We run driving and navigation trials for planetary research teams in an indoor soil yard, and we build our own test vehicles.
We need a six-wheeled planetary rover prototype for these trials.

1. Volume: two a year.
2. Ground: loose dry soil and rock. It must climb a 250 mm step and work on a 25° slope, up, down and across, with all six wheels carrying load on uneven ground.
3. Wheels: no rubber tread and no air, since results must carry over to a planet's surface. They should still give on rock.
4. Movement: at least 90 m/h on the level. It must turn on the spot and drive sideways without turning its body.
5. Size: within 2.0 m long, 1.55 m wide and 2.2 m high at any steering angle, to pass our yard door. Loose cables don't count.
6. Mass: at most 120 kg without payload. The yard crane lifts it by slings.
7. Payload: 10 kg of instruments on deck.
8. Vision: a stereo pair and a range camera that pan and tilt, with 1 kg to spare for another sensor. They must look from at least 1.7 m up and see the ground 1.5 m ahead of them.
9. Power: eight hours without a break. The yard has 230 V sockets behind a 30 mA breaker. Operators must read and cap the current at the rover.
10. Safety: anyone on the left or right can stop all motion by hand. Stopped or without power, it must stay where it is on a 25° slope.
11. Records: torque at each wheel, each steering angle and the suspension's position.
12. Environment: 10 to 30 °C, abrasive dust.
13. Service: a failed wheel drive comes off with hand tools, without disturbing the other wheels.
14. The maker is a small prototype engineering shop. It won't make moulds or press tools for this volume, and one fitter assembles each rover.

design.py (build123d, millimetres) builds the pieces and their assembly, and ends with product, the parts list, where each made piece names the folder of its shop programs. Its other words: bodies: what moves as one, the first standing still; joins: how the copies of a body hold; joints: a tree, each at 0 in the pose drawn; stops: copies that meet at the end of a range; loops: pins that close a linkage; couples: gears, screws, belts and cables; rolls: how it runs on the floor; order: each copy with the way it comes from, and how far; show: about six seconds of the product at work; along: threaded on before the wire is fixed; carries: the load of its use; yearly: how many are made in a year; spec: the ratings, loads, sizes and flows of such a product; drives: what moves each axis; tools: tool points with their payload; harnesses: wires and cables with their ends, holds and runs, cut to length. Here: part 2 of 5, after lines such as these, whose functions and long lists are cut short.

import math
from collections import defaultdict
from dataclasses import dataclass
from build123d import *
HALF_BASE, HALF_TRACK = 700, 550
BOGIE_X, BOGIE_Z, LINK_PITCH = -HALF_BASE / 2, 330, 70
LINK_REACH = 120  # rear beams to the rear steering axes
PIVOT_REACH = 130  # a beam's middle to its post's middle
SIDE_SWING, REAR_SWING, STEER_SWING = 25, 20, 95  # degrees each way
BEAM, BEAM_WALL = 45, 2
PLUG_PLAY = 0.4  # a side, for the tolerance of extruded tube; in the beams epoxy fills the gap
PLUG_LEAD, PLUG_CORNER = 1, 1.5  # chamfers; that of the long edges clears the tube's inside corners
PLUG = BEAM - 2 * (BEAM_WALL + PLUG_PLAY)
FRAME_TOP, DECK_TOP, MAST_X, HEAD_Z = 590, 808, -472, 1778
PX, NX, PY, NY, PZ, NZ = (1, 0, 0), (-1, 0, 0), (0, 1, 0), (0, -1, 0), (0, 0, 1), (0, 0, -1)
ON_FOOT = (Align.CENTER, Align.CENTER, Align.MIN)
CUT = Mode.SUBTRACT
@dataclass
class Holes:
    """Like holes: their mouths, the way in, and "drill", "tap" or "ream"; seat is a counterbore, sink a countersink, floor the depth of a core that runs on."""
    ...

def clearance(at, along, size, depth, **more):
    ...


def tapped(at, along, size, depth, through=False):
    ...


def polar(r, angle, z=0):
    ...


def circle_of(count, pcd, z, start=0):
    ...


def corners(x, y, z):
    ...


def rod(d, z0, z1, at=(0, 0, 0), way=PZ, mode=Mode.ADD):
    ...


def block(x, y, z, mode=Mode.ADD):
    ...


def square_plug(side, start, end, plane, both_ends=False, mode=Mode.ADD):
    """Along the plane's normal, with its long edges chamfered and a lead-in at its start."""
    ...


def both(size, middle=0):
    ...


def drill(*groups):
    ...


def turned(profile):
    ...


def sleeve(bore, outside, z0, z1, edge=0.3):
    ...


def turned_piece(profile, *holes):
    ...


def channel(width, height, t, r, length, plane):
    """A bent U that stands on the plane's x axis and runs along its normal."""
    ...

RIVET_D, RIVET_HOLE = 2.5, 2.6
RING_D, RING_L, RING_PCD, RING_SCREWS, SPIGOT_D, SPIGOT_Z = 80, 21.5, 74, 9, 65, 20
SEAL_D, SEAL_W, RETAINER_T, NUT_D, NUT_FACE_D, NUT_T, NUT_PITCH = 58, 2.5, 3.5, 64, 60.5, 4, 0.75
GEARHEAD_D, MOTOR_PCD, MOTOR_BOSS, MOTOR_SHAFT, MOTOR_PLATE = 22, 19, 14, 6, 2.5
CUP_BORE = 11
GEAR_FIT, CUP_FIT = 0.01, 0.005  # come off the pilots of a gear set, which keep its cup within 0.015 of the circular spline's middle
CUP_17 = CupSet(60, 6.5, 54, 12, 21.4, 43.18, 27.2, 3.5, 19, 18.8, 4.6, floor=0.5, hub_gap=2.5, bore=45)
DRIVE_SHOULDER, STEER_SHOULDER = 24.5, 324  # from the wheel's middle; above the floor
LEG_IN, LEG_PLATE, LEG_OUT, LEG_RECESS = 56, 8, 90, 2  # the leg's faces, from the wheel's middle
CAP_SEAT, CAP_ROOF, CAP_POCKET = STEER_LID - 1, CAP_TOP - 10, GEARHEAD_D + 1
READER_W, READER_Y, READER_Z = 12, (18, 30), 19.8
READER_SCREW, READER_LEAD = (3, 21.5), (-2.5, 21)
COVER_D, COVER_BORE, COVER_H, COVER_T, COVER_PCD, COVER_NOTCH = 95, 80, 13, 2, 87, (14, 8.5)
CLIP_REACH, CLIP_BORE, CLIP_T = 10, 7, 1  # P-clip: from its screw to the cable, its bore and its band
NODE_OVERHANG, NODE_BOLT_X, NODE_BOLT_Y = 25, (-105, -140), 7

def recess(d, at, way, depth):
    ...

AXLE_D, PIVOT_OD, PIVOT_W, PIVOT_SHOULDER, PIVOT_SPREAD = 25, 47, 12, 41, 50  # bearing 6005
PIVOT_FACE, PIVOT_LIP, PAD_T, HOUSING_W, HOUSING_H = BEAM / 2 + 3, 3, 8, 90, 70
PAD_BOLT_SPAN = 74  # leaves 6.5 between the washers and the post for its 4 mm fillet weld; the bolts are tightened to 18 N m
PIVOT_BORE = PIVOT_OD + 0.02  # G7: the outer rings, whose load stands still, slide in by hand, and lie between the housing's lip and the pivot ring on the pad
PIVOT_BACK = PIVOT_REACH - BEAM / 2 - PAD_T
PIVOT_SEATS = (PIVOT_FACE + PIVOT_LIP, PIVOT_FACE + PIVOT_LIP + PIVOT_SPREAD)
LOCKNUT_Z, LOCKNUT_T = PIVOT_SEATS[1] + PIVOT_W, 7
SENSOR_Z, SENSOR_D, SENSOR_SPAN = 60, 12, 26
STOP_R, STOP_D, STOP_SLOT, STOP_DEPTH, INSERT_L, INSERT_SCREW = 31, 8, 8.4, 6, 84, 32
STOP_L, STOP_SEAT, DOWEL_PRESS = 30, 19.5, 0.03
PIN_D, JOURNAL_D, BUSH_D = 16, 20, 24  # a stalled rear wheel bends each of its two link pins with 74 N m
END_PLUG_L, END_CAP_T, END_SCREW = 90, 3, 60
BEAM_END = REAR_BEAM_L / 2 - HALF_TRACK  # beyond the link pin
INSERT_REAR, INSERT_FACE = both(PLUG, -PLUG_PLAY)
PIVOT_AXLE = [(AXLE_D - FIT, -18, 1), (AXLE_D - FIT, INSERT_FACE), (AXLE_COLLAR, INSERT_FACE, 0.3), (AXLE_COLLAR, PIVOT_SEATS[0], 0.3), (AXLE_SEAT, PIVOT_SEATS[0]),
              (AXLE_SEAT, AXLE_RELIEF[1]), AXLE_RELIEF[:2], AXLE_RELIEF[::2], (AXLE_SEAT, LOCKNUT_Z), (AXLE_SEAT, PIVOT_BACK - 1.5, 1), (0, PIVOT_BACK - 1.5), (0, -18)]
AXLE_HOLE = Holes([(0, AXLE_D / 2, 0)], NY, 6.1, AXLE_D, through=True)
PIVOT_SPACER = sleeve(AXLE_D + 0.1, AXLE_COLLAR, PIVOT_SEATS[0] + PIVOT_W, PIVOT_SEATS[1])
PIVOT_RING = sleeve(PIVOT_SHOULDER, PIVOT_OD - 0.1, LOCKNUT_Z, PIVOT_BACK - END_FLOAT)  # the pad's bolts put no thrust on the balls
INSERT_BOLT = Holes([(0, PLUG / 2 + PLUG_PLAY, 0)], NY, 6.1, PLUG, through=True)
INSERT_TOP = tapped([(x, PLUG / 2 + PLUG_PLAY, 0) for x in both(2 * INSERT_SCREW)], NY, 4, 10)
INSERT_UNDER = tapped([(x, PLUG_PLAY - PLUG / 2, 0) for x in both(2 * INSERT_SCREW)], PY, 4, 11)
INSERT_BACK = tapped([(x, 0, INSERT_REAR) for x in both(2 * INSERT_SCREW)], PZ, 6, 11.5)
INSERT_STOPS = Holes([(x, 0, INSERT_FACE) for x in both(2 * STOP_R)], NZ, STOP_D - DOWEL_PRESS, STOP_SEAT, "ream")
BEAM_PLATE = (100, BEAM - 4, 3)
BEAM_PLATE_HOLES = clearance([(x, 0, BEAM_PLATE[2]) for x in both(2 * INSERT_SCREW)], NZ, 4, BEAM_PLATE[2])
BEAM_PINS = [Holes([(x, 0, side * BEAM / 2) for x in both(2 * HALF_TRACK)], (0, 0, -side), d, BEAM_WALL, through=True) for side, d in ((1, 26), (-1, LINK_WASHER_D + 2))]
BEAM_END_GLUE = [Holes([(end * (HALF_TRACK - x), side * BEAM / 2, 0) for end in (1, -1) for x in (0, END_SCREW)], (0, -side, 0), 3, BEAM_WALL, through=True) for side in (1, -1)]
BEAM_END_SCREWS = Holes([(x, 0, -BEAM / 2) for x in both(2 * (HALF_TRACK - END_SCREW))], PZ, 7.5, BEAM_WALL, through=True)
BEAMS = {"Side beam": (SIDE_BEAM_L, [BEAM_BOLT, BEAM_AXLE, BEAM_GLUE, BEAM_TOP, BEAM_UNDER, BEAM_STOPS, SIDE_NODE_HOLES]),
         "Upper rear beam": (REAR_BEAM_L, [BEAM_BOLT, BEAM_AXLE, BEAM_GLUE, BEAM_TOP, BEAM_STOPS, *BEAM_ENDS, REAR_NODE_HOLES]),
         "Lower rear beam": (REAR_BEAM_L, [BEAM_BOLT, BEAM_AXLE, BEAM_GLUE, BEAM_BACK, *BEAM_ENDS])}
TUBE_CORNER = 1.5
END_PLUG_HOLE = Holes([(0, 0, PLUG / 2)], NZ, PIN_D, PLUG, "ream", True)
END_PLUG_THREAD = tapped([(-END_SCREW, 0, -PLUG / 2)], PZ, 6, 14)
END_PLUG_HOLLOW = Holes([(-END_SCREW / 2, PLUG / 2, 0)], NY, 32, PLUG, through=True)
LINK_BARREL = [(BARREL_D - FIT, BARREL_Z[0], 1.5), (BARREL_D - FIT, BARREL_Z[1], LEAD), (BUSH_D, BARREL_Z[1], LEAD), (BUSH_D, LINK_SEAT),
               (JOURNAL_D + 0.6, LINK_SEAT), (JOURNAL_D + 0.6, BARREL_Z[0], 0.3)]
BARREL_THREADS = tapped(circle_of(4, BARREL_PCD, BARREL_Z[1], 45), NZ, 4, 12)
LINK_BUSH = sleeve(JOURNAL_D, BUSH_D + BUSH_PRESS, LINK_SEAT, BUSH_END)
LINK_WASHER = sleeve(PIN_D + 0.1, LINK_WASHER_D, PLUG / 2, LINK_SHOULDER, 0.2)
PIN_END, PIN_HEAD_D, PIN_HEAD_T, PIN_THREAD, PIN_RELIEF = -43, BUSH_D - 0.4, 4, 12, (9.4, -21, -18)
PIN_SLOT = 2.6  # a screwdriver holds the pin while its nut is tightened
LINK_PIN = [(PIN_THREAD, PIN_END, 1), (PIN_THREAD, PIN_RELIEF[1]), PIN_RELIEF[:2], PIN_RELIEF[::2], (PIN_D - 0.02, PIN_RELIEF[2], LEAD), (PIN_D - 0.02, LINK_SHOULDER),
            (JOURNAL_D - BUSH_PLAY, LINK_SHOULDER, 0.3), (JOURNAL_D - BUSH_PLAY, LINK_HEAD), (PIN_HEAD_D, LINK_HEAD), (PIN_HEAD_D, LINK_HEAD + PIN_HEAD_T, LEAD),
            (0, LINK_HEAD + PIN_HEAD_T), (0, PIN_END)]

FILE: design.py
def beam(name):
    length, holes = BEAMS[name]
    with BuildPart() as piece:
        with BuildSketch(Plane.YZ):
            RectangleRounded(BEAM, BEAM, TUBE_CORNER)
            Rectangle(BEAM - 2 * BEAM_WALL, BEAM - 2 * BEAM_WALL, mode=CUT)
        extrude(amount=length / 2, both=True)
        drill(*holes)
    return piece.part


def make_side_beam():
    return beam("Side beam")


def make_upper_rear_beam():
    return beam("Upper rear beam")


def make_lower_rear_beam():
    return beam("Lower rear beam")


def make_beam_plate():
    with BuildPart() as plate:
        with BuildSketch():
            RectangleRounded(*BEAM_PLATE[:2], 3)
        extrude(amount=BEAM_PLATE[2])
        Hole(5.5)
        drill(BEAM_PLATE_HOLES)
    return plate.part


def make_beam_insert():
    with BuildPart() as insert:
        square_plug(PLUG, *both(INSERT_L), Plane.YZ.shift_origin((0, PLUG_PLAY, -PLUG_PLAY)), both_ends=True)
        recess(AXLE_D, (0, 0, INSERT_FACE), NZ, PLUG)
        drill(INSERT_BOLT, INSERT_TOP, INSERT_UNDER, INSERT_BACK, INSERT_STOPS)
    return insert.part


def make_beam_end_plug():
    with BuildPart() as plug:
        square_plug(PLUG, BEAM_END - END_PLUG_L, BEAM_END, Plane.YZ)
        block((BEAM_END, BEAM_END + END_CAP_T), both(PLUG), both(BEAM))
        drill(END_PLUG_HOLE, END_PLUG_THREAD, END_PLUG_HOLLOW)
    return plug.part


def make_plug_epoxy():
    """The bond line round an end plug, and what stays in the holes through which it was injected."""
    with BuildPart() as epoxy:
        block((BEAM_END - END_PLUG_L + 2 * PLUG_LEAD, BEAM_END), both(BEAM - 2 * BEAM_WALL), both(BEAM - 2 * BEAM_WALL))
        for x in (0, -END_SCREW):
            rod(BEAM_END_GLUE[0].d, *both(BEAM), at=(x, 0, 0), way=PY)
        square_plug(PLUG, BEAM_END - END_PLUG_L, BEAM_END, Plane.YZ, mode=CUT)
        for holes, x in (*[(pins, 0) for pins in BEAM_PINS], (BEAM_END_SCREWS, -END_SCREW)):
            rod(holes.d, -BEAM, 0, at=(x, 0, 0), way=holes.along, mode=CUT)
        rod(END_PLUG_HOLLOW.d, *both(BEAM), at=(-END_SCREW / 2, 0, 0), way=PY, mode=CUT)
    return epoxy.part


class Pivot:
    """A pivot housing and its pad, for axles at these heights; the top axle has the stops and the sensor."""

    def __init__(self, axles, bolt_rows, swing):
        self.axles, self.swing = axles, swing
        self.span = (-HOUSING_H / 2, axles[-1] + HOUSING_H / 2)
        bolts = [(x, y) for x in both(PAD_BOLT_SPAN) for y in bolt_rows]
        dowels = [(x, axles[-1] / 2) for x in both(PAD_BOLT_SPAN)]
        self.threads = tapped([(*p, PIVOT_BACK) for p in bolts], NZ, 8, 18)
        self.dowels = Holes([(*p, PIVOT_BACK) for p in dowels], NZ, 6 - DOWEL_PRESS, 10, "ream")
        self.pad_holes = clearance([(*p, PIVOT_BACK + PAD_T) for p in bolts], NZ, 8, PAD_T)
        self.pad_dowels = Holes([(*p, PIVOT_BACK + PAD_T) for p in dowels], NZ, 6.1, PAD_T, through=True)
        self.sensor_hole = Holes([(0, self.span[1], SENSOR_Z)], NY, SENSOR_D + 0.2, 14, through=True)
        self.sensor_threads = tapped([(x, self.span[1], SENSOR_Z) for x in both(SENSOR_SPAN)], NY, 3, 6)


SIDE_PIVOT, REAR_PIVOT = Pivot([0], (-24, 24), SIDE_SWING), Pivot([0, LINK_PITCH], (-24, LINK_PITCH), REAR_SWING)
REAR_HOIST = tapped([(x, REAR_PIVOT.span[1], 42) for x in both(64)], NY, 8, 15)  # for eye bolts, whose slings rise clear of the supply
REAR_SIDE_HOLES = [Holes([(side * HOUSING_W / 2, LINK_PITCH + 18, PIVOT_BACK - 10)], (-side, 0, 0), 10, 10) for side in (1, -1)]
REAR_SIDE_THREADS = [tapped([(side * HOUSING_W / 2, 56, 82)], (-side, 0, 0), 4, 10) for side in (1, -1)]  # spare fixing points, closed by screws


def pivot_housing(pivot, *holes):
    reach = pivot.swing - math.degrees((STOP_SLOT - STOP_D) / 2 / STOP_R)
    with BuildPart() as housing:
        block(both(HOUSING_W), pivot.span, (PIVOT_FACE, PIVOT_BACK))
        fillet(housing.edges().filter_by(Axis.Z), 3)
        for y in pivot.axles:
            recess(PIVOT_BORE, (0, y, PIVOT_BACK), NZ, PIVOT_BACK - PIVOT_SEATS[0])
            rod(PIVOT_SHOULDER, PIVOT_FACE, PIVOT_BACK, at=(0, y, 0), mode=CUT)
        with BuildSketch(Plane.XY.offset(PIVOT_FACE)):
            for middle in (0, 180):
                SlotArc(Edge.make_three_point_arc(*[Vector(polar(STOP_R, middle + a)) + (0, pivot.axles[-1]) for a in (-reach, 0, reach)]), STOP_SLOT)
        extrude(amount=STOP_DEPTH, dir=PZ, mode=CUT)
        drill(pivot.threads, pivot.dowels, pivot.sensor_hole, pivot.sensor_threads, *holes)
    return housing.part


def pivot_pad(pivot):
    with BuildPart() as pad:
        block(both(HOUSING_W + 6), pivot.span, (PIVOT_BACK, PIVOT_BACK + PAD_T))
        fillet(pad.edges().filter_by(Axis.Z), 3)
        drill(pivot.pad_holes, pivot.pad_dowels)
    return pad.part


def make_side_pivot_housing():
    return pivot_housing(SIDE_PIVOT)


def make_rear_pivot_housing():
    return pivot_housing(REAR_PIVOT, REAR_HOIST, *REAR_SIDE_HOLES, *REAR_SIDE_THREADS)


def make_side_pivot_pad():
    return pivot_pad(SIDE_PIVOT)


def make_rear_pivot_pad():
    return pivot_pad(REAR_PIVOT)


def make_pivot_axle():
    return turned_piece(PIVOT_AXLE, AXLE_HOLE)


def make_pivot_spacer():
    return turned_piece(PIVOT_SPACER)


def make_pivot_ring():
    return turned_piece(PIVOT_RING)


def make_link_barrel():
    return turned_piece(LINK_BARREL, BARREL_THREADS)


def make_link_bush():
    return turned_piece(LINK_BUSH)


def make_link_washer():
    return turned_piece(LINK_WASHER)


def make_link_pin():
    with BuildPart() as pin:
        turned(LINK_PIN)
        block(both(PIN_D), both(PIN_SLOT), (PIN_END, PIN_END + PIN_SLOT), CUT)
    return pin.part


# ---------------------------------------------------------------- node box: x = 0 at its outer end, y up from its foot, the lid toward +z
NODE_L, NODE_H, NODE_T, NODE_WALL, NODE_LID_T, NODE_CORNER = 160, 78, 46, 3, 2, 5.2
NODE_RIM = NODE_T / 2 - NODE_LID_T
NODE_LEDGE, NODE_WELL = -16.5, 4  # the board's seat, and the room under it
NODE_BOARD, NODE_BOARD_SCREWS, BOARD_T = (124, 48), (56, 19), 1.6
NODE_MIDDLE = (-NODE_L / 2, NODE_H / 2)
NODE_BOLTS = [(x, y) for y in (NODE_BOLT_Y, NODE_H - NODE_BOLT_Y) for x in NODE_BOLT_X]
NODE_LID_SCREWS = [(x + NODE_MIDDLE[0], y + NODE_MIDDLE[1]) for x, y, _ in corners(NODE_L / 2 - 5, NODE_H / 2 - 5, 0)]
NODE_BOLT_HOLES = clearance([(*p, NODE_RIM) for p in NODE_BOLTS], NZ, 5, NODE_T - NODE_LID_T)
NODE_LID_THREADS = tapped([(*p, NODE_RIM) for p in NODE_LID_SCREWS], NZ, 3, 7)
NODE_LID_HOLES = clearance([(*p, NODE_T / 2) for p in NODE_LID_SCREWS], NZ, 3, NODE_LID_T, sink=6.72)
NODE_BOARD_HOLES = Holes(corners(*NODE_BOARD_SCREWS, BOARD_T), NZ, 3.2, BOARD_T, through=True)
NODE_BOARD_THREADS = tapped([(x + NODE_MIDDLE[0], y + NODE_MIDDLE[1], NODE_LEDGE) for x, y, _ in NODE_BOARD_HOLES.at], NZ, 3, NODE_T / 2 + NODE_LEDGE, True)
TOP_SOCKETS = tapped([(x, NODE_H, 0) for x in (-19, -36, -53)], NY, 9, NODE_WALL, True)  # M9 x 0.5
END_SOCKETS = tapped([(0, y, 0) for y in (55, 38, 21)], NX, 9, NODE_WALL, True)
TRUNK_SOCKET = tapped([(-NODE_L, NODE_H / 2, 0)], PX, 16, NODE_WALL, True)  # M16 x 1.5


@dataclass
class Header:
    """A connector on a board, with its nets from pin 1 on."""
    family: str
    at: tuple
    nets: list
    angle: float = 0


BUS = ["+24V_LOGIC", "GND", "CANH", "CANL"]
TRUNK = ["+24V_DRIVE", *BUS]
NODE_HEADERS = {  # in the order of the sockets
    "J1": Header("XH", (44, 12), ["STEER_M1", "STEER_M2"]),
    "J2": Header("PH", (31, 12), ["+5V", "GND", "STEER_ANGLE"]),
    "J3": Header("PH", (18, 12), ["+5V", "GND", "STEER_A", "STEER_B", "STEER_NTC"]),
    "J4": Header("XH", (52, 3), ["WHEEL_M1", "WHEEL_M2"]),
    "J5": Header("PH", (48, -8), ["+5V", "GND", "WHEEL_A", "WHEEL_B"]),
    "J6": Header("PH", (45, -18), ["WHEEL_NTC", "GND"]),
    "J7": Header("XH", (-48, 0), TRUNK, 90),
}


def make_node_box():
    with BuildPart() as box:
        block((-NODE_L, 0), (0, NODE_H), (-NODE_T / 2, NODE_RIM))
        fillet(box.edges().filter_by(Axis.Z), 2)
        with BuildSketch(Plane.XY.offset(NODE_LEDGE)):
            with Locations(NODE_MIDDLE):
                Rectangle(NODE_L - 2 * NODE_WALL, NODE_H - 2 * NODE_WALL)
            chamfer(vertices().group_by(Axis.X)[-1], 9)
            with Locations((-NODE_L, 0), (-NODE_L, NODE_H)):  # thick walls round the bolts
                Rectangle(2 * (NODE_L + NODE_BOLT_X[0] + 7), 4 * NODE_BOLT_Y, mode=CUT)
            fillet(vertices(), NODE_CORNER)
        extrude(amount=NODE_T, mode=CUT)
        with BuildSketch(Plane.XY.offset(NODE_LEDGE)):
            with Locations(NODE_MIDDLE):
                Rectangle(2 * NODE_BOARD_SCREWS[0] - 9, NODE_BOARD[1])
                Rectangle(NODE_BOARD[0] + 4, 2 * NODE_BOARD_SCREWS[1] - 12)
            fillet(vertices(), NODE_CORNER)
        extrude(amount=-NODE_WELL, mode=CUT)
        drill(NODE_BOLT_HOLES, NODE_LID_THREADS, NODE_BOARD_THREADS, TOP_SOCKETS, END_SOCKETS, TRUNK_SOCKET)
    return box.part


def make_node_lid():
    with BuildPart() as lid:
        block((-NODE_L, 0), (0, NODE_H), (NODE_RIM, NODE_T / 2))
        fillet(lid.edges().filter_by(Axis.Z), 2)
        drill(NODE_LID_HOLES, clearance([(*p, NODE_T / 2) for p in NODE_BOLTS], NZ, 5, NODE_LID_T))
    return lid.part


def bare_board(size, holes):
    with BuildPart() as board:
        Box(*size, BOARD_T, align=ON_FOOT)
        drill(holes)
    return board.part


def make_node_board():
    return bare_board(NODE_BOARD, NODE_BOARD_HOLES)


# ---------------------------------------------------------------- welded frame
RAIL, POST, BRACE, STRUT, OUTRIGGER = (40, 60, 3), (BEAM, BEAM, 3), (30, 30, 2), (20, 20, 2), (30, 40, 3)  # across, high, wall
RAIL_Z, RAIL_FOOT = FRAME_TOP - RAIL[1] / 2, FRAME_TOP - RAIL[1]
POST_Y, REAR_X, REAR_Y = PIVOT_REACH - HALF_TRACK, HALF_BASE - LINK_REACH - PIVOT_REACH, -197
POST_FOOT, POST_CAP, POST_PLUG_L = BOGIE_Z - HOUSING_H / 2, 2, 88
POST_BOLT_Z = (-18, -46, -74)  # from the frame's top
CROSS_X = (110, 295)
DECK_X, DECK_Y, DECK_T = (BOGIE_X, 150), -275, 3  # middles of the deck rails
DECK_Z, DECK_FOOT = DECK_TOP - DECK_T - BRACE[1] / 2, DECK_TOP - DECK_T - BRACE[1]
HANDLE_X, HANDLE_SPAN, DECK_BOLT_Y, SUPPLY_BOLT_Y = 30, 64, 45, 150
MAST_SEAT, MAST_SEAT_T, MAST_PCD, OUTRIGGER_Y = 582, 8, 100, 66
RAIL_START, RAIL_END = Vector(BOGIE_X + BEAM / 2, POST_Y, RAIL_Z), Vector(REAR_X, REAR_Y, RAIL_Z)
RAIL_WAY = (RAIL_END - RAIL_START).normalized()
RAIL_SIDE = Vector(PZ).cross(RAIL_WAY)
VENT_D = 4


def on_rail(x, z, inward=0):
    return x, POST_Y + ((x - RAIL_START.X) * RAIL_WAY.Y + inward) / RAIL_WAY.X, z


def mirrored(v):
    return Vector(Vector(v).X, -Vector(v).Y, Vector(v).Z)


class Tube:
    """A sawn box section from start to end, cut at each by the plane with that normal; pair: it has a twin on the right."""

    def __init__(self, section, start, start_cut, end, end_cut, pair=True, bolts=(), size=0):
        self.section, self.pair, way = section, pair, Vector(end) - Vector(start)
        self.length, x = way.length, way.normalized()
        z = Vector(PZ) if abs(x.Z) < 1e-6 else Vector(PX) if abs(x.Z) > 0.999 else x.cross(Vector(PZ)).normalized()
        self.plane, y = Plane(origin=start, x_dir=x, z_dir=z), z.cross(x)
        self.places = [Location(self.plane), Location(Plane(origin=mirrored(start), x_dir=mirrored(x), z_dir=-mirrored(z)))][:1 + pair]
        self.cuts = [(-Vector(n).dot(y) / Vector(n).dot(x), -Vector(n).dot(z) / Vector(n).dot(x)) for n in (start_cut, end_cut)]
        if bolts:
            top = [((Vector(p) - Vector(start)).dot(x), 0, section[1] / 2) for p in bolts]  # the head passes the lower wall and bears on the upper
            self.holes = [clearance(top, NZ, size, section[2]), Holes([(s, 0, -z) for s, _, z in top], PZ, 2 * size + 1, section[2], through=True)]
        else:  # a vent for welding
            self.holes = [Holes([(round(self.length * 0.45), section[0] / 2, 0)], NY, VENT_D, section[2], through=True)]

    def pierce(self, points, along, d):
        """More holes through one wall, given where they lie on the first copy."""
        plane = Plane(self.places[0])
        mouths = [tuple(plane.to_local_coords(Vector(p))) for p in points]
        self.holes.append(Holes(mouths, tuple(plane.to_local_coords(plane.origin + along)), d, self.section[2], through=True))
        return self.holes[-1]


def cross_tube(section, start, cut=PY, **more):
    return Tube(section, start, cut, mirrored(start), mirrored(cut), False, **more)


def handed(name, section, *ends, bolts=(), size=0):
    return {f"Left {name}": Tube(section, *ends, False, bolts, size), f"Right {name}": Tube(section, *map(mirrored, ends), False, [mirrored(p) for p in bolts], size)}


TUBES = {
    "Front rail": cross_tube(RAIL, (BOGIE_X, POST_Y + BEAM / 2, RAIL_Z)),
    **{name: Tube(POST, (BOGIE_X, POST_Y, POST_FOOT), PZ, (BOGIE_X, POST_Y, FRAME_TOP - POST_CAP), PZ) for name in ("Post", "Rear post")},
    "Side rail": Tube(RAIL, RAIL_START, PX, RAIL_END, RAIL_WAY + PY),
    "Long cross member": cross_tube(RAIL, on_rail(CROSS_X[0], RAIL_Z, RAIL[0] / 2), RAIL_SIDE, bolts=[(0, y, 0) for y in both(2 * SUPPLY_BOLT_Y)], size=5),
    "Short cross member": cross_tube(RAIL, on_rail(CROSS_X[1], RAIL_Z, RAIL[0] / 2), RAIL_SIDE),
    **handed("rear rail", RAIL, RAIL_END, RAIL_WAY + PY, (REAR_X, -BEAM / 2, RAIL_Z), PY, bolts=[(0, -SUPPLY_BOLT_Y, 0)], size=5),
    "Front brace": Tube(BRACE, (BOGIE_X, POST_Y + BEAM / 2, 325), PY, (BOGIE_X, -195, RAIL_FOOT), PZ),
    **handed("side brace", BRACE, on_rail(RAIL_START.X, 400), PX, on_rail(-210, RAIL_FOOT), PZ),
    "Rear brace": Tube(BRACE, (REAR_X, -BEAM / 2, 430), PY, (REAR_X, -112, RAIL_FOOT), PZ),
    "Keel brace": Tube(BRACE, (REAR_X - BEAM / 2, 0, 370), PX, (CROSS_X[1], 0, RAIL_FOOT), PZ, False),
    "Outrigger": Tube(OUTRIGGER, (BOGIE_X - RAIL[0] / 2, -OUTRIGGER_Y, MAST_SEAT - MAST_SEAT_T - OUTRIGGER[1] / 2), PX,
                      (MAST_X - 70, -OUTRIGGER_Y, MAST_SEAT - MAST_SEAT_T - OUTRIGGER[1] / 2), PX),
    "Corner strut": Tube(STRUT, on_rail(-303, FRAME_TOP), PZ, (-334, DECK_Y, DECK_FOOT), PZ),
    "Front strut": Tube(STRUT, (BOGIE_X, -24, FRAME_TOP), PZ, (BOGIE_X, -240, DECK_FOOT), PZ),
    "Middle strut": Tube(STRUT, on_rail(-82, FRAME_TOP), PZ, (108, DECK_Y, DECK_FOOT), PZ),
    "Rear strut": Tube(STRUT, on_rail(328, FRAME_TOP), PZ, (148, DECK_Y, DECK_FOOT), PZ),
    **handed("deck rail", BRACE, (DECK_X[0], DECK_Y, DECK_Z), (1, -1, 0), (DECK_X[1], DECK_Y, DECK_Z), (1, 1, 0), bolts=[(x, 0, 0) for x in both(HANDLE_SPAN, HANDLE_X)], size=4),
    "Deck cross rail": cross_tube(BRACE, (DECK_X[0], DECK_Y, DECK_Z), (1, -1, 0), bolts=[(0, y, 0) for y in both(2 * DECK_BOLT_Y)], size=4),
}
POST_PLACES = [Location((BOGIE_X, POST_Y, FRAME_TOP)), Location((BOGIE_X, -POST_Y, FRAME_TOP), 180), Location((REAR_X, 0, FRAME_TOP), 90)]
for name, tops in (("Post", POST_PLACES[:2]), ("Rear post", POST_PLACES[2:])):
    TUBES[name].places = [top * POST_PLACES[0].inverse() * TUBES[name].places[0] for top in tops]
    TUBES[name].holes = [clearance([(FRAME_TOP + z - POST_FOOT, BEAM / 2, 0) for z in POST_BOLT_Z], NY, 6, POST[2])]
FIXING_POINTS = {"Front rail": TUBES["Front rail"].pierce([(BOGIE_X + RAIL[0] / 2, -78, 572)], NX, 7),  # rivet nuts, each closed by a screw and a large washer
                 "Rear post": TUBES["Rear post"].pierce([(REAR_X, -BEAM / 2, 390)], PY, 7)}
TUBES["Deck cross rail"].pierce([(DECK_X[0] - BRACE[0] / 2, y, DECK_Z) for y in both(2 * (DECK_Y + 15))], PX, 6)
TUBES["Deck cross rail"].places.append(Location((sum(DECK_X), 0, 0), 180) * TUBES["Deck cross rail"].places[0])
EARTH_HOLE = Holes([(190, RAIL[0] / 2, 0)], NY, 7, RAIL[2], through=True)  # the frame's earth point, left bare of paint
TUBES["Long cross member"].holes.append(EARTH_HOLE)
STATION_X, STATION_SPAN = -275, 48  # the second stop button, on the right deck rail
for name, outward in (("Left deck rail", -1), ("Right deck rail", 1)):
    TUBES[name].holes.append(Holes([(x - DECK_X[0], outward * BRACE[0] / 2, 0) for x in (-348, 105)], (0, -outward, 0), 6, BRACE[2], through=True))
STATION_SCREWS = [x - DECK_X[0] for x in both(STATION_SPAN, STATION_X)]
TUBES["Right deck rail"].holes += [clearance([(x, BRACE[0] / 2, 0) for x in STATION_SCREWS], NY, 4, BRACE[2]),
                                   Holes([(x, -BRACE[0] / 2, 0) for x in STATION_SCREWS], PY, 9, BRACE[2], through=True)]
POST_PLUG_W = BEAM - 2 * (POST[2] + PLUG_PLAY)
POST_PLUG_THREADS = tapped([(0, -POST_PLUG_W / 2, z) for z in POST_BOLT_Z], PY, 6, 13)
HOIST_THREADS = tapped([(x, 8, 0) for x in both(22)], NZ, 6, 16)


def tube(name):
    t = TUBES[name]
    w, h, wall = t.section
    with BuildPart() as piece:
        with BuildSketch(Plane.YZ.offset(-w - h)):
            RectangleRounded(w, h, TUBE_CORNER)
            Rectangle(w - 2 * wall, h - 2 * wall, mode=CUT)
        extrude(amount=t.length + 2 * (w + h))
        for x, (mitre, bevel), keep in zip((0, t.length), t.cuts, (Keep.TOP, Keep.BOTTOM)):
            split(bisect_by=Plane(origin=(x, 0, 0), z_dir=(1, -mitre, -bevel)), keep=keep)
        drill(*t.holes)
    return piece.part


def make_front_rail():
    return tube("Front rail")


def make_post():
    return tube("Post")


def make_rear_post():
    return tube("Rear post")


def make_side_rail():
    return tube("Side rail")


def make_long_cross_member():
    return tube("Long cross member")


def make_short_cross_member():
    return tube("Short cross member")


def make_left_rear_rail():
    return tube("Left rear rail")


def make_right_rear_rail():
    return tube("Right rear rail")


def make_front_brace():
    return tube("Front brace")


def make_left_side_brace():
    return tube("Left side brace")


def make_right_side_brace():
    return tube("Right side brace")


def make_rear_brace():
    return tube("Rear brace")


def make_keel_brace():
    return tube("Keel brace")


def make_outrigger():
    return tube("Outrigger")


def make_corner_strut():
    return tube("Corner strut")


def make_front_strut():
    return tube("Front strut")


def make_middle_strut():
    return tube("Middle strut")


def make_rear_strut():
    return tube("Rear strut")


def make_left_deck_rail():
    return tube("Left deck rail")


def make_right_deck_rail():
    return tube("Right deck rail")


def make_deck_cross_rail():
    return tube("Deck cross rail")


def make_post_plug():
    with BuildPart() as plug:
        square_plug(POST_PLUG_W, -POST_PLUG_L, -POST_CAP, Plane.XY)
        block(both(POST_PLUG_W), both(BEAM - 2 * PLUG_PLAY), (-POST_CAP, 0))
        drill(POST_PLUG_THREADS, HOIST_THREADS)
    return plug.part


# ---------------------------------------------------------------- mast and head
MAST_D, MAST_WALL, FOOT_D, FOOT_T, SOCKET_D, SOCKET_H, FINS, FIN_H, FIN_T = 45, 2, 196, 6, 55, 185, 6, 100, 3
MAST_Z, HEAD_PLATE_W, HEAD_PLATE_T, HEAD_PLATE_CORNER = MAST_SEAT + FOOT_T, 104, 6, 14
COLLAR_D, COLLAR_H, BEAD_D, BEAD_H = 48, 34, 53, 5
MAST_L = HEAD_Z - HEAD_PLATE_T - COLLAR_H - MAST_Z
SEAT_THREADS = tapped(circle_of(FINS, MAST_PCD, 0), NZ, 6, MAST_SEAT_T, True)
FOOT_HOLES = clearance(circle_of(FINS, MAST_PCD, FOOT_T), NZ, 6, FOOT_T)
MAST_BOLT_Z = (125, 165)
MAST_SOCKET = sleeve(MAST_D + 0.3, SOCKET_D, 0, SOCKET_H, 0.8)
SOCKET_HOLES = clearance([(0, -SOCKET_D / 2, z) for z in MAST_BOLT_Z], PY, 6, SOCKET_D)
MAST_HOLES = clearance([(0, -MAST_D / 2, z) for z in MAST_BOLT_Z], PY, 6, MAST_D)
MAST_SPIGOT = MAST_D - 2 * MAST_WALL - PLUG_PLAY
MAST_PLUG = [(MAST_SPIGOT, -COLLAR_H - 36, 1), (MAST_SPIGOT, -COLLAR_H), (BEAD_D, -COLLAR_H, 0.5), (BEAD_D, BEAD_H - COLLAR_H, 0.5), (COLLAR_D, BEAD_H - COLLAR_H),
             (COLLAR_D, 0, 0.5), (22, 0, 0.5), (22, -COLLAR_H - 36, 0.5)]
MAST_PLUG_THREADS = tapped(circle_of(4, 35, 0), NZ, 5, 12)
HEAD_PLATE_HOLES = clearance(circle_of(4, 35, 0), NZ, 5, HEAD_PLATE_T, sink=11.2)
HEAD_UNIT_HOLES = clearance(corners(29, 29, -HEAD_PLATE_T), PZ, 5, HEAD_PLATE_T)
HEAD_TILT, PAN_SWING, TILT_SWING = -30, 160, (-60, 30)
TILT_Z, BAR_Z, BAR_T, BAR_W, BAR_Y, BASELINE, RANGE_Y, RANGE_DROP = 120, 158, 6, 40, (-128, 68), 100, -108, 30
BAR_YOKE_HOLES = clearance(corners(12, 18, BAR_T), NZ, 4, BAR_T)
BAR_CAMERA_HOLES = clearance([(x, y, 0) for y in both(BASELINE) for x in both(20)], PZ, 3, BAR_T)
BAR_RANGE_HOLES = clearance([(0, y, BAR_T) for y in both(24, RANGE_Y)], NZ, 4, BAR_T)
BAR_SPARE_THREADS = tapped([(0, y, BAR_T) for y in both(24)], NZ, 4, BAR_T, True)  # for another sensor, on spacers between the yoke's screws


def make_mast_seat():
    with BuildPart() as seat:
        with BuildSketch():
            RectangleRounded(128, 2 * OUTRIGGER_Y + 16, 6)
        extrude(amount=-MAST_SEAT_T)
        drill(SEAT_THREADS)
    return seat.part


def make_mast_foot():
    with BuildPart() as foot:
        rod(FOOT_D, 0, FOOT_T)
        Hole(10)
        drill(FOOT_HOLES)
    return foot.part


def make_mast_socket():
    return turned_piece(MAST_SOCKET, SOCKET_HOLES)


def make_mast_gusset():
    run = (FOOT_D - SOCKET_D) / 2 - 2
    with BuildPart() as gusset:
        with BuildSketch():
            Polygon((7, 0), (run, 0), (run, 6), (6, FIN_H), (0, FIN_H), (0, 7), align=None)
        extrude(amount=FIN_T / 2, both=True)
    return gusset.part


def make_mast_tube():
    with BuildPart() as mast:
        rod(MAST_D, 0, MAST_L)
        rod(MAST_D - 2 * MAST_WALL, 0, MAST_L, mode=CUT)
        drill(MAST_HOLES)
    return mast.part


def make_mast_plug():
    return turned_piece(MAST_PLUG, MAST_PLUG_THREADS)


def make_head_plate():
    with BuildPart() as plate:
        with BuildSketch():
            RectangleRounded(HEAD_PLATE_W, HEAD_PLATE_W, HEAD_PLATE_CORNER)
            with GridLocations(ears := HEAD_PLATE_W - 2 * HEAD_PLATE_CORNER, ears, 2, 2):
                Circle(4.5, mode=CUT)
        extrude(amount=-HEAD_PLATE_T)
        drill(HEAD_PLATE_HOLES, HEAD_UNIT_HOLES)
    return plate.part


def make_camera_bar():
    with BuildPart() as bar:
        block(both(BAR_W), BAR_Y, (0, BAR_T))
        fillet(bar.edges().filter_by(Axis.Z), 5)
        drill(BAR_YOKE_HOLES, BAR_CAMERA_HOLES, BAR_RANGE_HOLES, BAR_SPARE_THREADS)
    return bar.part


# ---------------------------------------------------------------- deck and control box; the box is drawn about the middle of its floor
BOX, BOX_AT, SHEET_T, SHEET_BEND, LID_SKIRT, LID_PLAY = (296, 196, 80), (-211, -174), 1.5, 1.5, 17, 0.8
BOX_TRAY = (*BOX[:2], BOX[2] - 0.2)  # the lid's bends rest on the walls
LID = (BOX[0] + 2 * (SHEET_T + LID_PLAY), BOX[1] + 2 * (SHEET_T + LID_PLAY), LID_SKIRT)
FLANGE_RELIEF = SHEET_T + SHEET_BEND + 0.5
LID_SCREW_X, LID_SCREW_Z = both(212), 70  # the corners are open, so 25 N on each screw draws the long walls out to the skirt
POWER_BOARD, POWER_BOARD_Y, POWER_BOARD_LIFT = (250, 96), -32, 8
GLAND_X, GLAND_Y = [-103.5 + 23 * k for k in range(10)], 72
POWER_HEADERS = {  # J1 to J9: node, pivot sensor and node of each bogie
    **{f"J{k + 1}": Header("XH", (x, 33), BUS if k % 3 == 1 else [f"+24V_DRIVE{k + 1}", *BUS]) for k, x in enumerate(GLAND_X[:9])},
    "J10": Header("XT60", (GLAND_X[9], 33), ["GND", "+24V_IN"]),
    "J11": Header("XH", (92, -30), ["+24V_HEAD", *BUS]),
    "J12": Header("XH", (70, -30), BUS[1:]),
    "J13": Header("XH", (-78, -28), ["HOLD", "STOP_LINK"]),
    "J14": Header("PH", (-98, -28), ["RELEASED", "START"]),
    "J15": Header("XH", (-119, 31), ["STOP_LINK", "COIL"]),
}
WALL_Z, STOP_Y, RESET_Y = 42, -24, -70  # the buttons, on the front wall
WALL_GLANDS = [(127, 51), (127, 23), (-126, WALL_Z)]  # computer, instrument case and second stop button, on the inboard wall
COMPUTER, COMPUTER_AT, COMPUTER_FEET = (245, 145, 60), (-3, -17), (100, 50, 3)
CASE, CASE_AT, CASE_SCREWS = (172, 150, 138), (-236, 121), (60, 50)
ADAPTER, ADAPTER_AT = (165, 70, 22), (78, -110)
BOX_FLOOR_HOLES = clearance([(x, y, SHEET_T) for x in (-112, 136) for y in (-66, 36)], NZ, 4, SHEET_T)
POWER_BOARD_HOLES = Holes([(x, y, BOARD_T) for x in (-120, 0, 120) for y in both(86)], NZ, 3.2, BOARD_T, through=True)
BOX_STANDOFF_HOLES = Holes([(x, y + POWER_BOARD_Y, 0) for x, y, _ in POWER_BOARD_HOLES.at], PZ, 4.2, SHEET_T, through=True)
BOX_GLAND_HOLES = Holes([(x, GLAND_Y, 0) for x in GLAND_X], PZ, 12.2, SHEET_T, through=True)
BOX_WALL_GLANDS = Holes([(x, BOX[1] / 2, z) for x, z in WALL_GLANDS], NY, 12.2, SHEET_T, through=True)
BOX_STOP_HOLE = Holes([(-BOX[0] / 2, STOP_Y, WALL_Z)], PX, 22.3, SHEET_T, through=True)
BOX_RESET_HOLE = Holes([(-BOX[0] / 2, RESET_Y, WALL_Z)], PX, 12.2, SHEET_T, through=True)
BOX_NUT_HOLES = [Holes([(x, side * (BOX[1] / 2 - SHEET_T), LID_SCREW_Z) for x in LID_SCREW_X], (0, side, 0), 4.2, SHEET_T, through=True) for side in (1, -1)]
BOX_HOLES = [BOX_FLOOR_HOLES, BOX_STANDOFF_HOLES, BOX_GLAND_HOLES, BOX_WALL_GLANDS, BOX_STOP_HOLE, BOX_RESET_HOLE, *BOX_NUT_HOLES]
LID_SKIRT_HOLES = [clearance([(x, side * LID[1] / 2, BOX[2] + SHEET_T - LID_SCREW_Z) for x in LID_SCREW_X], (0, -side, 0), 3, SHEET_T) for side in (1, -1)]
LID_COMPUTER_HOLES = clearance([(x + COMPUTER_AT[0], y - COMPUTER_AT[1], SHEET_T) for x, y, _ in corners(*COMPUTER_FEET)], NZ, 4, SHEET_T)
LID_HOLES = [*LID_SKIRT_HOLES, LID_COMPUTER_HOLES]
DECK_RAIL_HOLES = clearance([(x, y, 0) for x in DECK_X for y in both(2 * DECK_BOLT_Y)], NZ, 4, DECK_T)

DECK_HANDLE_HOLES = clearance([(x, y, 0) for y in both(2 * DECK_Y) for x in both(HANDLE_SPAN, HANDLE_X)], NZ, 4, DECK_T)
DECK_BOX_HOLES = clearance([(x + BOX_AT[0], y + BOX_AT[1], -DECK_T) for x, y, _ in BOX_FLOOR_HOLES.at], PZ, 4, DECK_T)
DECK_CASE_HOLES = clearance([(x + CASE_AT[0], y + CASE_AT[1], z) for x, y, z in corners(*CASE_SCREWS, -DECK_T)], PZ, 4, DECK_T)
DECK_NUT_HOLES = Holes([(x, y, 0) for x in both(140, 50) for y in both(140, 155)], NZ, 7, DECK_T, through=True)  # rivet nuts for the payload, on the clear deck


def make_deck_plate():
    with BuildPart() as plate:
        with BuildSketch():
            with Locations((sum(DECK_X) / 2, 0)):
                RectangleRounded(DECK_X[1] - DECK_X[0] + BRACE[0], BRACE[0] - 2 * DECK_Y, 2)
            with Locations((BOX_AT[0], BOX_AT[1] + GLAND_Y)):
                RectangleRounded(GLAND_X[-1] - GLAND_X[0] + 28, 30, 6, mode=CUT)
        extrude(amount=-DECK_T)
        drill(DECK_RAIL_HOLES, DECK_HANDLE_HOLES, DECK_BOX_HOLES, DECK_CASE_HOLES, DECK_NUT_HOLES)
    return plate.part


def tray(size, holes):
    with BuildPart() as piece:
        channel(size[0], size[2], SHEET_T, SHEET_BEND, size[1] - 2 * FLANGE_RELIEF, Plane.XZ)
        channel(size[1], size[2], SHEET_T, SHEET_BEND, size[0] - 2 * FLANGE_RELIEF, Plane.YZ)
        drill(*holes)
    return piece.part


def make_control_box():
    return tray(BOX_TRAY, BOX_HOLES)


def make_control_box_lid():
    return tray(LID, LID_HOLES)


def make_power_board():
    return bare_board(POWER_BOARD, POWER_BOARD_HOLES)


# ---------------------------------------------------------------- standard parts
CAP_HEAD = {2: 3.8, 3: 5.5, 4: 7, 5: 8.5, 6: 10, 8: 13}
KEY = {2: 1.5, 3: 2.5, 4: 3, 5: 4, 6: 5, 8: 6}
SMALL_KEY = {3: 2, 4: 2.5, 5: 3, 6: 4}
LOCK_NUT = {4: (7, 3.2, 5), 5: (8, 4.7, 6.2), 6: (10, 5.2, 7), 12: (18, 10.8, 14.4)}  # across flats, hexagon, over all
WASHER = {3: (3.2, 9, 1), 5: (5.3, 10, 0.6), 6: (6.4, 12, 1.6), 8: (8.4, 16, 1.6), 12: (13, 24, 2.5)}
LARGE_WASHER = (5.3, 15, 1.2)
MOUNT_H, RIVET_NUT_HEAD, LUG_T, STUD_L = 5, 1, 0.8, 11


def hexagon(flats, z0, z1, mode=Mode.ADD):
    with BuildSketch(Plane.XY.offset(z0), mode=Mode.PRIVATE) as outline:
        RegularPolygon(flats / 2, 6, major_radius=False)
    extrude(outline.sketch, z1 - z0, mode=mode)


def make_screw(standard, d, length):
    shank = [(0, -length), (d, -length)]
    with BuildPart() as screw:
        if standard == "ISO4762":
            turned([*shank, (d, 0), (CAP_HEAD[d], 0), (CAP_HEAD[d], d, d / 10), (0, d)])
            hexagon(KEY[d], 0.45 * d, d, CUT)
        elif standard == "ISO7380":
            turned([*shank, (d, 0), (1.9 * d, 0), (1.8 * d, 0.2 * d), (0.85 * d, 0.55 * d), (0, 0.55 * d)])
            hexagon(SMALL_KEY[d], 0.22 * d, d, CUT)
        elif standard == "ISO10642":
            turned([*shank, (d, -0.62 * d), (2.24 * d, 0), (0, 0)])
            hexagon(SMALL_KEY[d], -0.44 * d, 0, CUT)
        else:
            rod(d, -length, 0)
            hexagon(d / 2, -0.52 * d, 0, CUT)
    return screw.part


def make_lock_nut(d):
    flats, height, over = LOCK_NUT[d]
    with BuildPart() as nut:
        hexagon(flats, 0, height)
        turned([(0.94 * flats, height), (0.94 * flats, over, 0.07 * flats), (0, over), (0, height)])
        rod(d, 0, over, mode=CUT)
    return nut.part


def make_panel_nut(d, flats, height):
    with BuildPart() as nut:
        hexagon(flats, 0, height)
        rod(d, 0, height, mode=CUT)
    return nut.part


def make_ring(bore, outside, height):
    return turned_piece([(outside, 0), (outside, height), (bore, height), (bore, 0)])


def make_o_ring(bore, cord):
    with BuildPart() as ring:
        Torus((bore + cord) / 2, cord / 2)
    return ring.part


def make_dowel(d, length):
    return turned_piece([(d, 0, d / 10), (d, length, d / 10), (0, length), (0, 0)])


def make_rivet(grip):
    head = [(RIVET_D, 0), (4.4, 0), (3.2, 1), (0, 1.5)]
    return turned_piece([(d, -grip - z) for d, z in head[::-1]] + head)


def make_rivet_nut():
    return turned_piece([(7, -10), (7, 0), (10, 0), (10, RIVET_NUT_HEAD), (5, RIVET_NUT_HEAD), (5, -10)])


def make_earth_stud():
    return turned_piece([(7, -10), (7, 0), (10, 0), (10, RIVET_NUT_HEAD), (5, RIVET_NUT_HEAD), (5, STUD_L, 0.5), (0, STUD_L), (0, -10)])


def make_clinch_nut():
    return turned_piece([(4.2, -0.9), (4.2, 0), (6.3, 0), (6.3, 1.5), (3, 1.5), (3, -0.9)])


def make_inner_ring(bore, split_at, width):
    return turned_piece([(split_at, 0), (split_at, width), (bore, width, 0.45), (bore, 0, 0.45)])


def make_outer_ring(split_at, outside, width):
    """The outer ring, with the balls and shields as a narrower band inside it."""
    lip = (split_at + outside) / 2
    return turned_piece([(outside, 0, 0.45), (outside, width, 0.45), (lip, width), (lip, width - 0.3), (split_at + 0.1, width - 0.3), (split_at + 0.1, 0.3), (lip, 0.3), (lip, 0)])


def make_lip_seal():
    case, lip = SPIGOT_D + 0.2, SEAL_D - 0.3
    return turned_piece([(case, -SEAL_W, 0.45), (case, -0.1), (case - 2, -0.1), (case - 3, -1.5), (lip, -0.8), (lip, -1.6), (lip + 2.5, -SEAL_W)])


def make_shaft_locknut():  # KM5
    with BuildPart() as nut:
        turned([(32, 0), (38, 2), (38, LOCKNUT_T), (AXLE_D, LOCKNUT_T), (AXLE_D, 0)])
        with PolarLocations(19, 4):
            Box(4, 5, 3 * LOCKNUT_T, mode=CUT)
    return nut.part


def make_p_clip(d):
    """The screw stands at the origin, and the cable runs along y."""
    with BuildPart() as clip:
        rod(d + 2 * CLIP_T, -5, 5, at=(CLIP_REACH, 0, d / 2 + CLIP_T), way=PY)
        block((-4.5, CLIP_REACH), both(10), (0, 2 * CLIP_T))
        rod(d, -5, 5, at=(CLIP_REACH, 0, d / 2 + CLIP_T), way=PY, mode=CUT)
        rod(4.3, 0, 2 * CLIP_T, mode=CUT)
    return clip.part


def make_tie_mount():
    """The cable runs along x, over the bridge."""
    with BuildPart() as mount:
        Box(19, 19, 1.5, align=ON_FOOT)
        Box(10, 6, MOUNT_H, align=ON_FOOT)
        block(both(5.5), both(6), (1.5, MOUNT_H - 1.2), CUT)
    return mount.part


def make_gland(bore):
    with BuildPart() as gland:
        turned([(12, -8), (12, 5.5), (16.8, 5.5), (16.8, 16), (12, 22), (0, 22), (0, -8)])
        hexagon(15, 0, 3.5)
        rod(bore, -8, 22, mode=CUT)
    return gland.part


# ---------------------------------------------------------------- bought drive parts
# Wheel: 31.4 mN m/A, 16.4 ohm, 26 x 100 to 1 at 59%: 15 N m at 0.32 A and 13 degrees a second, 40 N m at 0.85 A.
# Steering: 29.1 mN m/A, 36.3 ohm, 35 x 100 to 1 at 55%: 7.8 N m at 0.15 A and 10 degrees a second, 20 N m at 0.37 A.
GEARHEAD_L, MOTOR_ENCODER_L = 26.4, 1.4
DRIVE_MOTOR_L, STEER_MOTOR_L = (GEARHEAD_L + motor + MOTOR_ENCODER_L for motor in (32.2, 24.2))
DRIVE_LEAD_Z, STEER_LEAD_Z = DRIVE_MOTOR_L - 5.2, STEER_MOTOR_L - 10
GEARHEAD_THREADS = tapped(circle_of(4, MOTOR_PCD, 0, 45), PZ, 2, 4.5)


def make_circular_spline(cup):
    with BuildPart() as ring:
        turned([(cup.od - GEAR_FIT, cup.seat, 0.5), (cup.od - GEAR_FIT, cup.back, 0.5), (0, cup.back), (0, cup.seat)])
        if cup.pilot:
            rod(cup.pilot - GEAR_FIT, cup.back, cup.back + 1.5)
        rod(cup.pitch_d + 0.1, cup.seat, cup.plate, mode=CUT)
        drill(cup.spline_holes)
    return ring.part


def make_flexspline(cup):
    d, low = cup.pitch_d - 0.3, cup.floor
    return turned_piece([(cup.boss, low), (cup.boss, low + 1), (d, low + 1, 1.5), (d, cup.back), (d - 1.4, cup.back), (d - 1.4, low + 1.6, 1.2), (cup.boss, low + 1.6),
                         (cup.boss, low + cup.boss_t), (CUP_BORE, low + cup.boss_t, 0.45), (CUP_BORE, low)], cup.boss_holes)


def make_friction_shim(cup):
    return turned_piece([(cup.boss, cup.face), (cup.boss, cup.floor), (CUP_BORE + 0.2, cup.floor), (CUP_BORE + 0.2, cup.face)], cup.boss_holes)


def make_wave_generator(cup):
    d, top = cup.pitch_d - 1.9, cup.back - 0.3
    with BuildPart() as plug:
        turned([(d, cup.seat), (d, top), (d - 3, top), (d - 3, top - 1.5), (d - 8, top - 1.5), (d - 8, top), (cup.hub, top), (cup.hub, cup.back + cup.hub_rise),
                (MOTOR_SHAFT, cup.back + cup.hub_rise), (MOTOR_SHAFT, cup.seat)])
        for side in (NY, PX):  # the motor's shaft has one flat, so one of the two holes takes a set screw
            rod(3, 0, cup.hub, at=(0, 0, cup.set_screw), way=side, mode=CUT)
    return plug.part


def make_gear_motor(length):
    boss, can = MOTOR_BOSS - GEAR_FIT, GEARHEAD_D - 0.2
    return turned_piece([(boss, -2, 0.3), (boss, 0), (GEARHEAD_D, 0, 0.2), (GEARHEAD_D, GEARHEAD_L), (can, GEARHEAD_L), (can, length, 0.5), (0, length),
                         (0, 8), (MOTOR_SHAFT + 0.04, 8), (MOTOR_SHAFT + 0.04, -2)], GEARHEAD_THREADS)


def make_motor_shaft(cup):
    with BuildPart() as shaft:
        shoulder = -MOTOR_PLATE - cup.hub_gap
        rod(MOTOR_SHAFT - 0.01, cup.shaft_tip, 7.9)
        rod(MOTOR_SHAFT + 2, shoulder, -2.3)
        block(both(MOTOR_SHAFT), (-MOTOR_SHAFT, 0.5 - MOTOR_SHAFT / 2), (cup.shaft_tip, shoulder), CUT)
        drill(cup.shaft_thread)
    return shaft.part


def make_cover_grommet():
    with BuildPart() as grommet:
        block((COVER_BORE / 2, COVER_D / 2 - 1), both(COVER_NOTCH[0]), (0, COVER_NOTCH[1]))
        rod(7.4, 0, COVER_D, at=(0, 0, CUP_17.motor + DRIVE_LEAD_Z - DRIVE_SHOULDER - LEG_IN - LEG_PLATE), way=PX, mode=CUT)
    return grommet.part


def make_steering_reader():
    with BuildPart() as reader:
        block(both(READER_W), READER_Y, (READER_Z, CAP_SEAT - 0.2))
        fillet(reader.edges().filter_by(Axis.Z), 2)
        drill(clearance([(*READER_SCREW, READER_Z)], PZ, 2, 6))
    return reader.part


PIVOT_READER_HOLES = clearance([(x, 0, 3) for x in both(SENSOR_SPAN)], NZ, 3, 3)


def make_pivot_reader():
    with BuildPart() as reader:
        with BuildSketch():
            SlotOverall(SENSOR_SPAN + 12, 22)
        extrude(amount=3)
        rod(18, 3, 12)
        rod(SENSOR_D, 19.6 - HOUSING_H / 2, 0)
        drill(PIVOT_READER_HOLES)
    return reader.part


# ---------------------------------------------------------------- plugs, sockets and buttons
PLUG_END, SOCKET_TAIL, TRUNK_PLUG_END, TRUNK_TAIL = 32, 9, 50, 9
MUSHROOM = [(29.5, 0), (29.5, 11), (20, 11), (20, 20), (40, 20), (40, 34), (30, 39), (0, 39)]
STATION, STATION_GLAND = (68, 53), 50
STATION_THREADS = tapped([(x, 0, 0) for x in both(STATION_SPAN)], PZ, 4, 8)


def make_push_pull_socket():
    return turned_piece([(6, -SOCKET_TAIL), (6, -7), (9, -7), (9, 0), (11, 0), (11, 1.5, 0.4), (6, 1.5), (6, -5.5), (0, -5.5), (0, -SOCKET_TAIL)])


def make_push_pull_plug():
    return turned_piece([(6, -5), (6, 1.5), (9.5, 1.5, 0.5), (9.5, 9), (8.8, 10), (9.5, 11), (9.5, 18), (8.4, 18), (8.4, 24), (5, PLUG_END), (0, PLUG_END), (0, -5)])


def make_trunk_socket():
    with BuildPart() as socket:
        rod(16, -TRUNK_TAIL, 0)
        hexagon(22, 0, 4)
        rod(12, 4, 13)
    return socket.part


def make_trunk_plug():
    return turned_piece([(24, 4, 1), (24, 17, 1), (20, 17), (20, 38), (15, 41), (13, TRUNK_PLUG_END), (0, TRUNK_PLUG_END), (0, 14), (12, 14), (12, 4)])


def make_stop_button():
    return turned_piece([(21, -40), (21, -13), (22, -13), (22, 0), *MUSHROOM, (0, -40)])


def make_stop_station():
    width, depth = STATION
    with BuildPart() as station:
        Box(width, width, depth, align=ON_FOOT)
        fillet(station.edges().filter_by(Axis.Z), 6)
        rod(15, width / 2, STATION_GLAND, at=(0, 0, depth / 2), way=NX)
        drill(STATION_THREADS)
    return station.part


def make_station_button():
    return turned_piece([*MUSHROOM, (0, 0)])


def make_reset_button():
    return turned_piece([(12, -20), (12, 0), (17, 0), (17, 3, 1), (9, 3), (9, 6, 1), (0, 6), (0, -20)])


# ---------------------------------------------------------------- bought equipment
SUPPLY, SUPPLY_FRONT, SUPPLY_FEET, BEZEL_L = (400, 425, 133), 476, 4, 16  # 19-inch case, three units; about its front's lower edge
STRIP, STRIP_AT = (325, 60, 46), (315, -90)
STRAP_X, STRAP_W, STRAP_T = 288, 25, 1.5
OUTLET_X = (-62, 42, 98)
VENTS, VENT_X, VENT_PITCH = 30, -352, 10
SUPPLY_THREADS = tapped([(x - SUPPLY_FRONT, y, -SUPPLY_FEET) for x in (CROSS_X[0], REAR_X) for y in both(2 * SUPPLY_BOLT_Y)], PZ, 5, 12)
COMPUTER_THREADS = tapped(corners(*COMPUTER_FEET[:2], 0), PZ, 4, 8)
CASE_THREADS = tapped(corners(*CASE_SCREWS, 0), PZ, 4, 8)
HANDLE_THREADS = tapped([(x, 0, 0) for x in both(HANDLE_SPAN)], PZ, 4, 9)
HEAD_BASE_THREADS = tapped([(x, y, 0) for x, y, _ in HEAD_UNIT_HOLES.at], PZ, 5, 8)
YOKE_THREADS = tapped([(x, y, BAR_Z) for x, y, _ in BAR_YOKE_HOLES.at], NZ, 4, 7, True)
CAMERA_THREADS = tapped([(x, 0, 0) for x in both(20)], PZ, 3, 5)
RANGE_THREADS = tapped([(0, y, 0) for y in both(24)], NZ, 4, 6)

SOCKET_MOUTH = {"USB-A": (13, 6), "USB-B": (9, 8), "RJ45": (12, 9), "D-sub 9": (18, 9), "D-sub 15": (26, 9), "C13": (25, 17), "C7": (17, 10), "barrel": (6,), "M12 5": (12,)}


@dataclass
class Port:
    """A socket in a bought unit."""
    by: str
    at: tuple
    out: tuple


COMPUTER_PORTS = {name: Port(by, (x, COMPUTER[1] / 2, 33), PY) for name, by, x in (
    ("USB 1", "USB-A", -100), ("USB 2", "USB-A", -78), ("USB 3", "USB-A", -56), ("LAN", "RJ45", 20), ("DC", "barrel", 55), ("CAN", "D-sub 9", 95))}
ROUTER = (150, 95, 26)
ROUTER_LAN, ROUTER_DC = Port("RJ45", (-50, ROUTER[1] / 2, 13), PY), Port("barrel", (50, ROUTER[1] / 2, 13), PY)
CASE_BUS, CASE_HEAD = Port("M12 5", (CASE[0] / 2 - 2, 0, 44), PX), Port("D-sub 15", (2 - CASE[0] / 2, 0, 90), NX)
SUPPLY_INLET, ADAPTER_INLET = Port("C13", (-SUPPLY[0], -50, 85), NX), Port("C7", (ADAPTER[0] / 2, 0, ADAPTER[2] / 2), PX)
HEAD_PORT, CAMERA_PORT, RANGE_PORT = Port("D-sub 15", (46, 16, 27), PX), Port("USB-B", (21, 0, 14.5), PX), Port("USB-B", (25, -12, -35), PX)


def sockets(*ports):
    for port in ports:
        mouth = SOCKET_MOUTH[port.by]
        with Locations(Plane(origin=port.at, x_dir=Vector(PZ).cross(Vector(port.out)), z_dir=-Vector(port.out))):
            if len(mouth) == 2:
                Box(*mouth, 9, align=ON_FOOT, mode=CUT)
                Box(mouth[0] - 4, 2, 9, align=ON_FOOT)
            else:
                Cylinder(mouth[0] / 2, 9, align=ON_FOOT, mode=CUT)
                Cylinder(mouth[0] / 2 - 2, 9, align=ON_FOOT)


def make_computer_adapter():
    with BuildPart() as adapter:
        Box(*ADAPTER, align=ON_FOOT)
        fillet(adapter.edges().filter_by(Axis.Z), 6)
        for x in (-5, 62):  # screw heads
            rod(6, ADAPTER[1] / 2, ADAPTER[1] / 2 + 1.2, at=(x, 0, ADAPTER[2] / 2), way=NY)
        sockets(ADAPTER_INLET)
    return adapter.part


def make_supply_case():
    length, width, height = SUPPLY
    with BuildPart() as case:
        block((-length, -BEZEL_L), both(width), (0, height))
        block((-BEZEL_L, 0), both(width + 2), (0, height))
        for foot in SUPPLY_THREADS.at:
            rod(22, 0, SUPPLY_FEET, at=foot)
        for y in both(width):
            with BuildSketch(Plane.XZ.offset(y)):  # trough of the carrying strap, holes for rack ears
                with Locations((-(length + BEZEL_L) / 2, height / 2)):
                    Rectangle(length - BEZEL_L, 28)
                with Locations(*[(-BEZEL_L / 2, z) for z in range(20, 120, 23)]):
                    Circle(2)
            extrude(amount=3, both=True, mode=CUT)
        block((-1, 0), (-160, 76), (54, 116), CUT)  # panel of the display and its keys
        with BuildSketch(Plane.YZ.offset(-1)):
            with Locations((-45, 96)):
                Rectangle(184, 34)
                Rectangle(161, 27, mode=CUT)
            with Locations((-42, 64)):
                with GridLocations(28, 0, 8, 1):
                    Rectangle(18, 8)
            with Locations((62, 96)):
                with GridLocations(0, 18, 1, 2):
                    Rectangle(14, 9)
            with Locations((118, 88)):
                with GridLocations(18, 16, 4, 4):
                    Rectangle(12, 9)
        extrude(amount=3)
        drill(SUPPLY_THREADS)
        sockets(SUPPLY_INLET)
        for y in both(width):
            with BuildSketch(Plane.XZ.offset(y)):  # heads of the cover's screws
                with Locations(*[(x, z) for x in (-372, -44) for z in (12, 36, 90, 114)], (-248, 114), (-168, 114)):
                    Circle(3)
                    RegularPolygon(1.5, 6, mode=CUT)
            extrude(amount=1, both=True)
        vents = [(VENT_X + VENT_PITCH * (k + row % 2 / 2), z + 6 * row) for z, rows in ((18, 4), (90, 3)) for row in range(rows) for k in range(VENTS - row % 2)]
        with Locations(*[(x, y, z) for x, z in vents for y in both(width)]):
            Box(6, 8, 4, mode=CUT)
    return case.part


def make_slab(length, width, height, corner):
    with BuildPart() as slab:
        with BuildSketch():
            RectangleRounded(length, width, corner)
        extrude(amount=height)
    return slab.part


def make_carrying_strap():
    with BuildPart() as strap:
        Box(330, 22, 2.8, align=ON_FOOT)
        with GridLocations(352, 0, 2, 1):  # end caps, each with its screw
            Box(28, 26, 5, align=ON_FOOT)
            Cylinder(4, 6.5, align=ON_FOOT)
            with Locations((0, 0, 6.5)):
                Box(1.2, 8, 2, mode=CUT)
    return strap.part


def make_supply_knob():
    return turned_piece([(36, 0), (33, 12, 1.5), (0, 12), (0, 0)])


def make_terminal_guard():
    with BuildPart() as guard:
        block((-48, 0), both(90), (0, 96))
        for z in range(10, 90, 14):
            block((-48, -6), both(90), (z, z + 6), CUT)
        block((-44, 0), both(82), (0, 96))
    return guard.part


def make_mains_strip():
    with BuildPart() as strip:
        Box(*STRIP, align=ON_FOOT)
        chamfer(strip.edges().group_by(Axis.Z)[-1].filter_by(Axis.Y), 5)
        for x in (-118, *OUTLET_X):
            rod(38, STRIP[2] - 17, STRIP[2], at=(x, 0, 0), mode=CUT)
        rod(14, STRIP[0] / 2, STRIP[0] / 2 + 45, at=(0, 0, 16), way=PX)
    return strip.part


def make_mains_plug():
    return turned_piece([(38, -17), (38, 6), (20, 14), (14, 40), (0, 40), (0, -17)])


def make_plug_adapter():
    with BuildPart() as adapter:
        block((-42, 32), both(44), (0, 38))
        fillet(adapter.edges(), 3)
        rod(38, -17, 0)
    return adapter.part
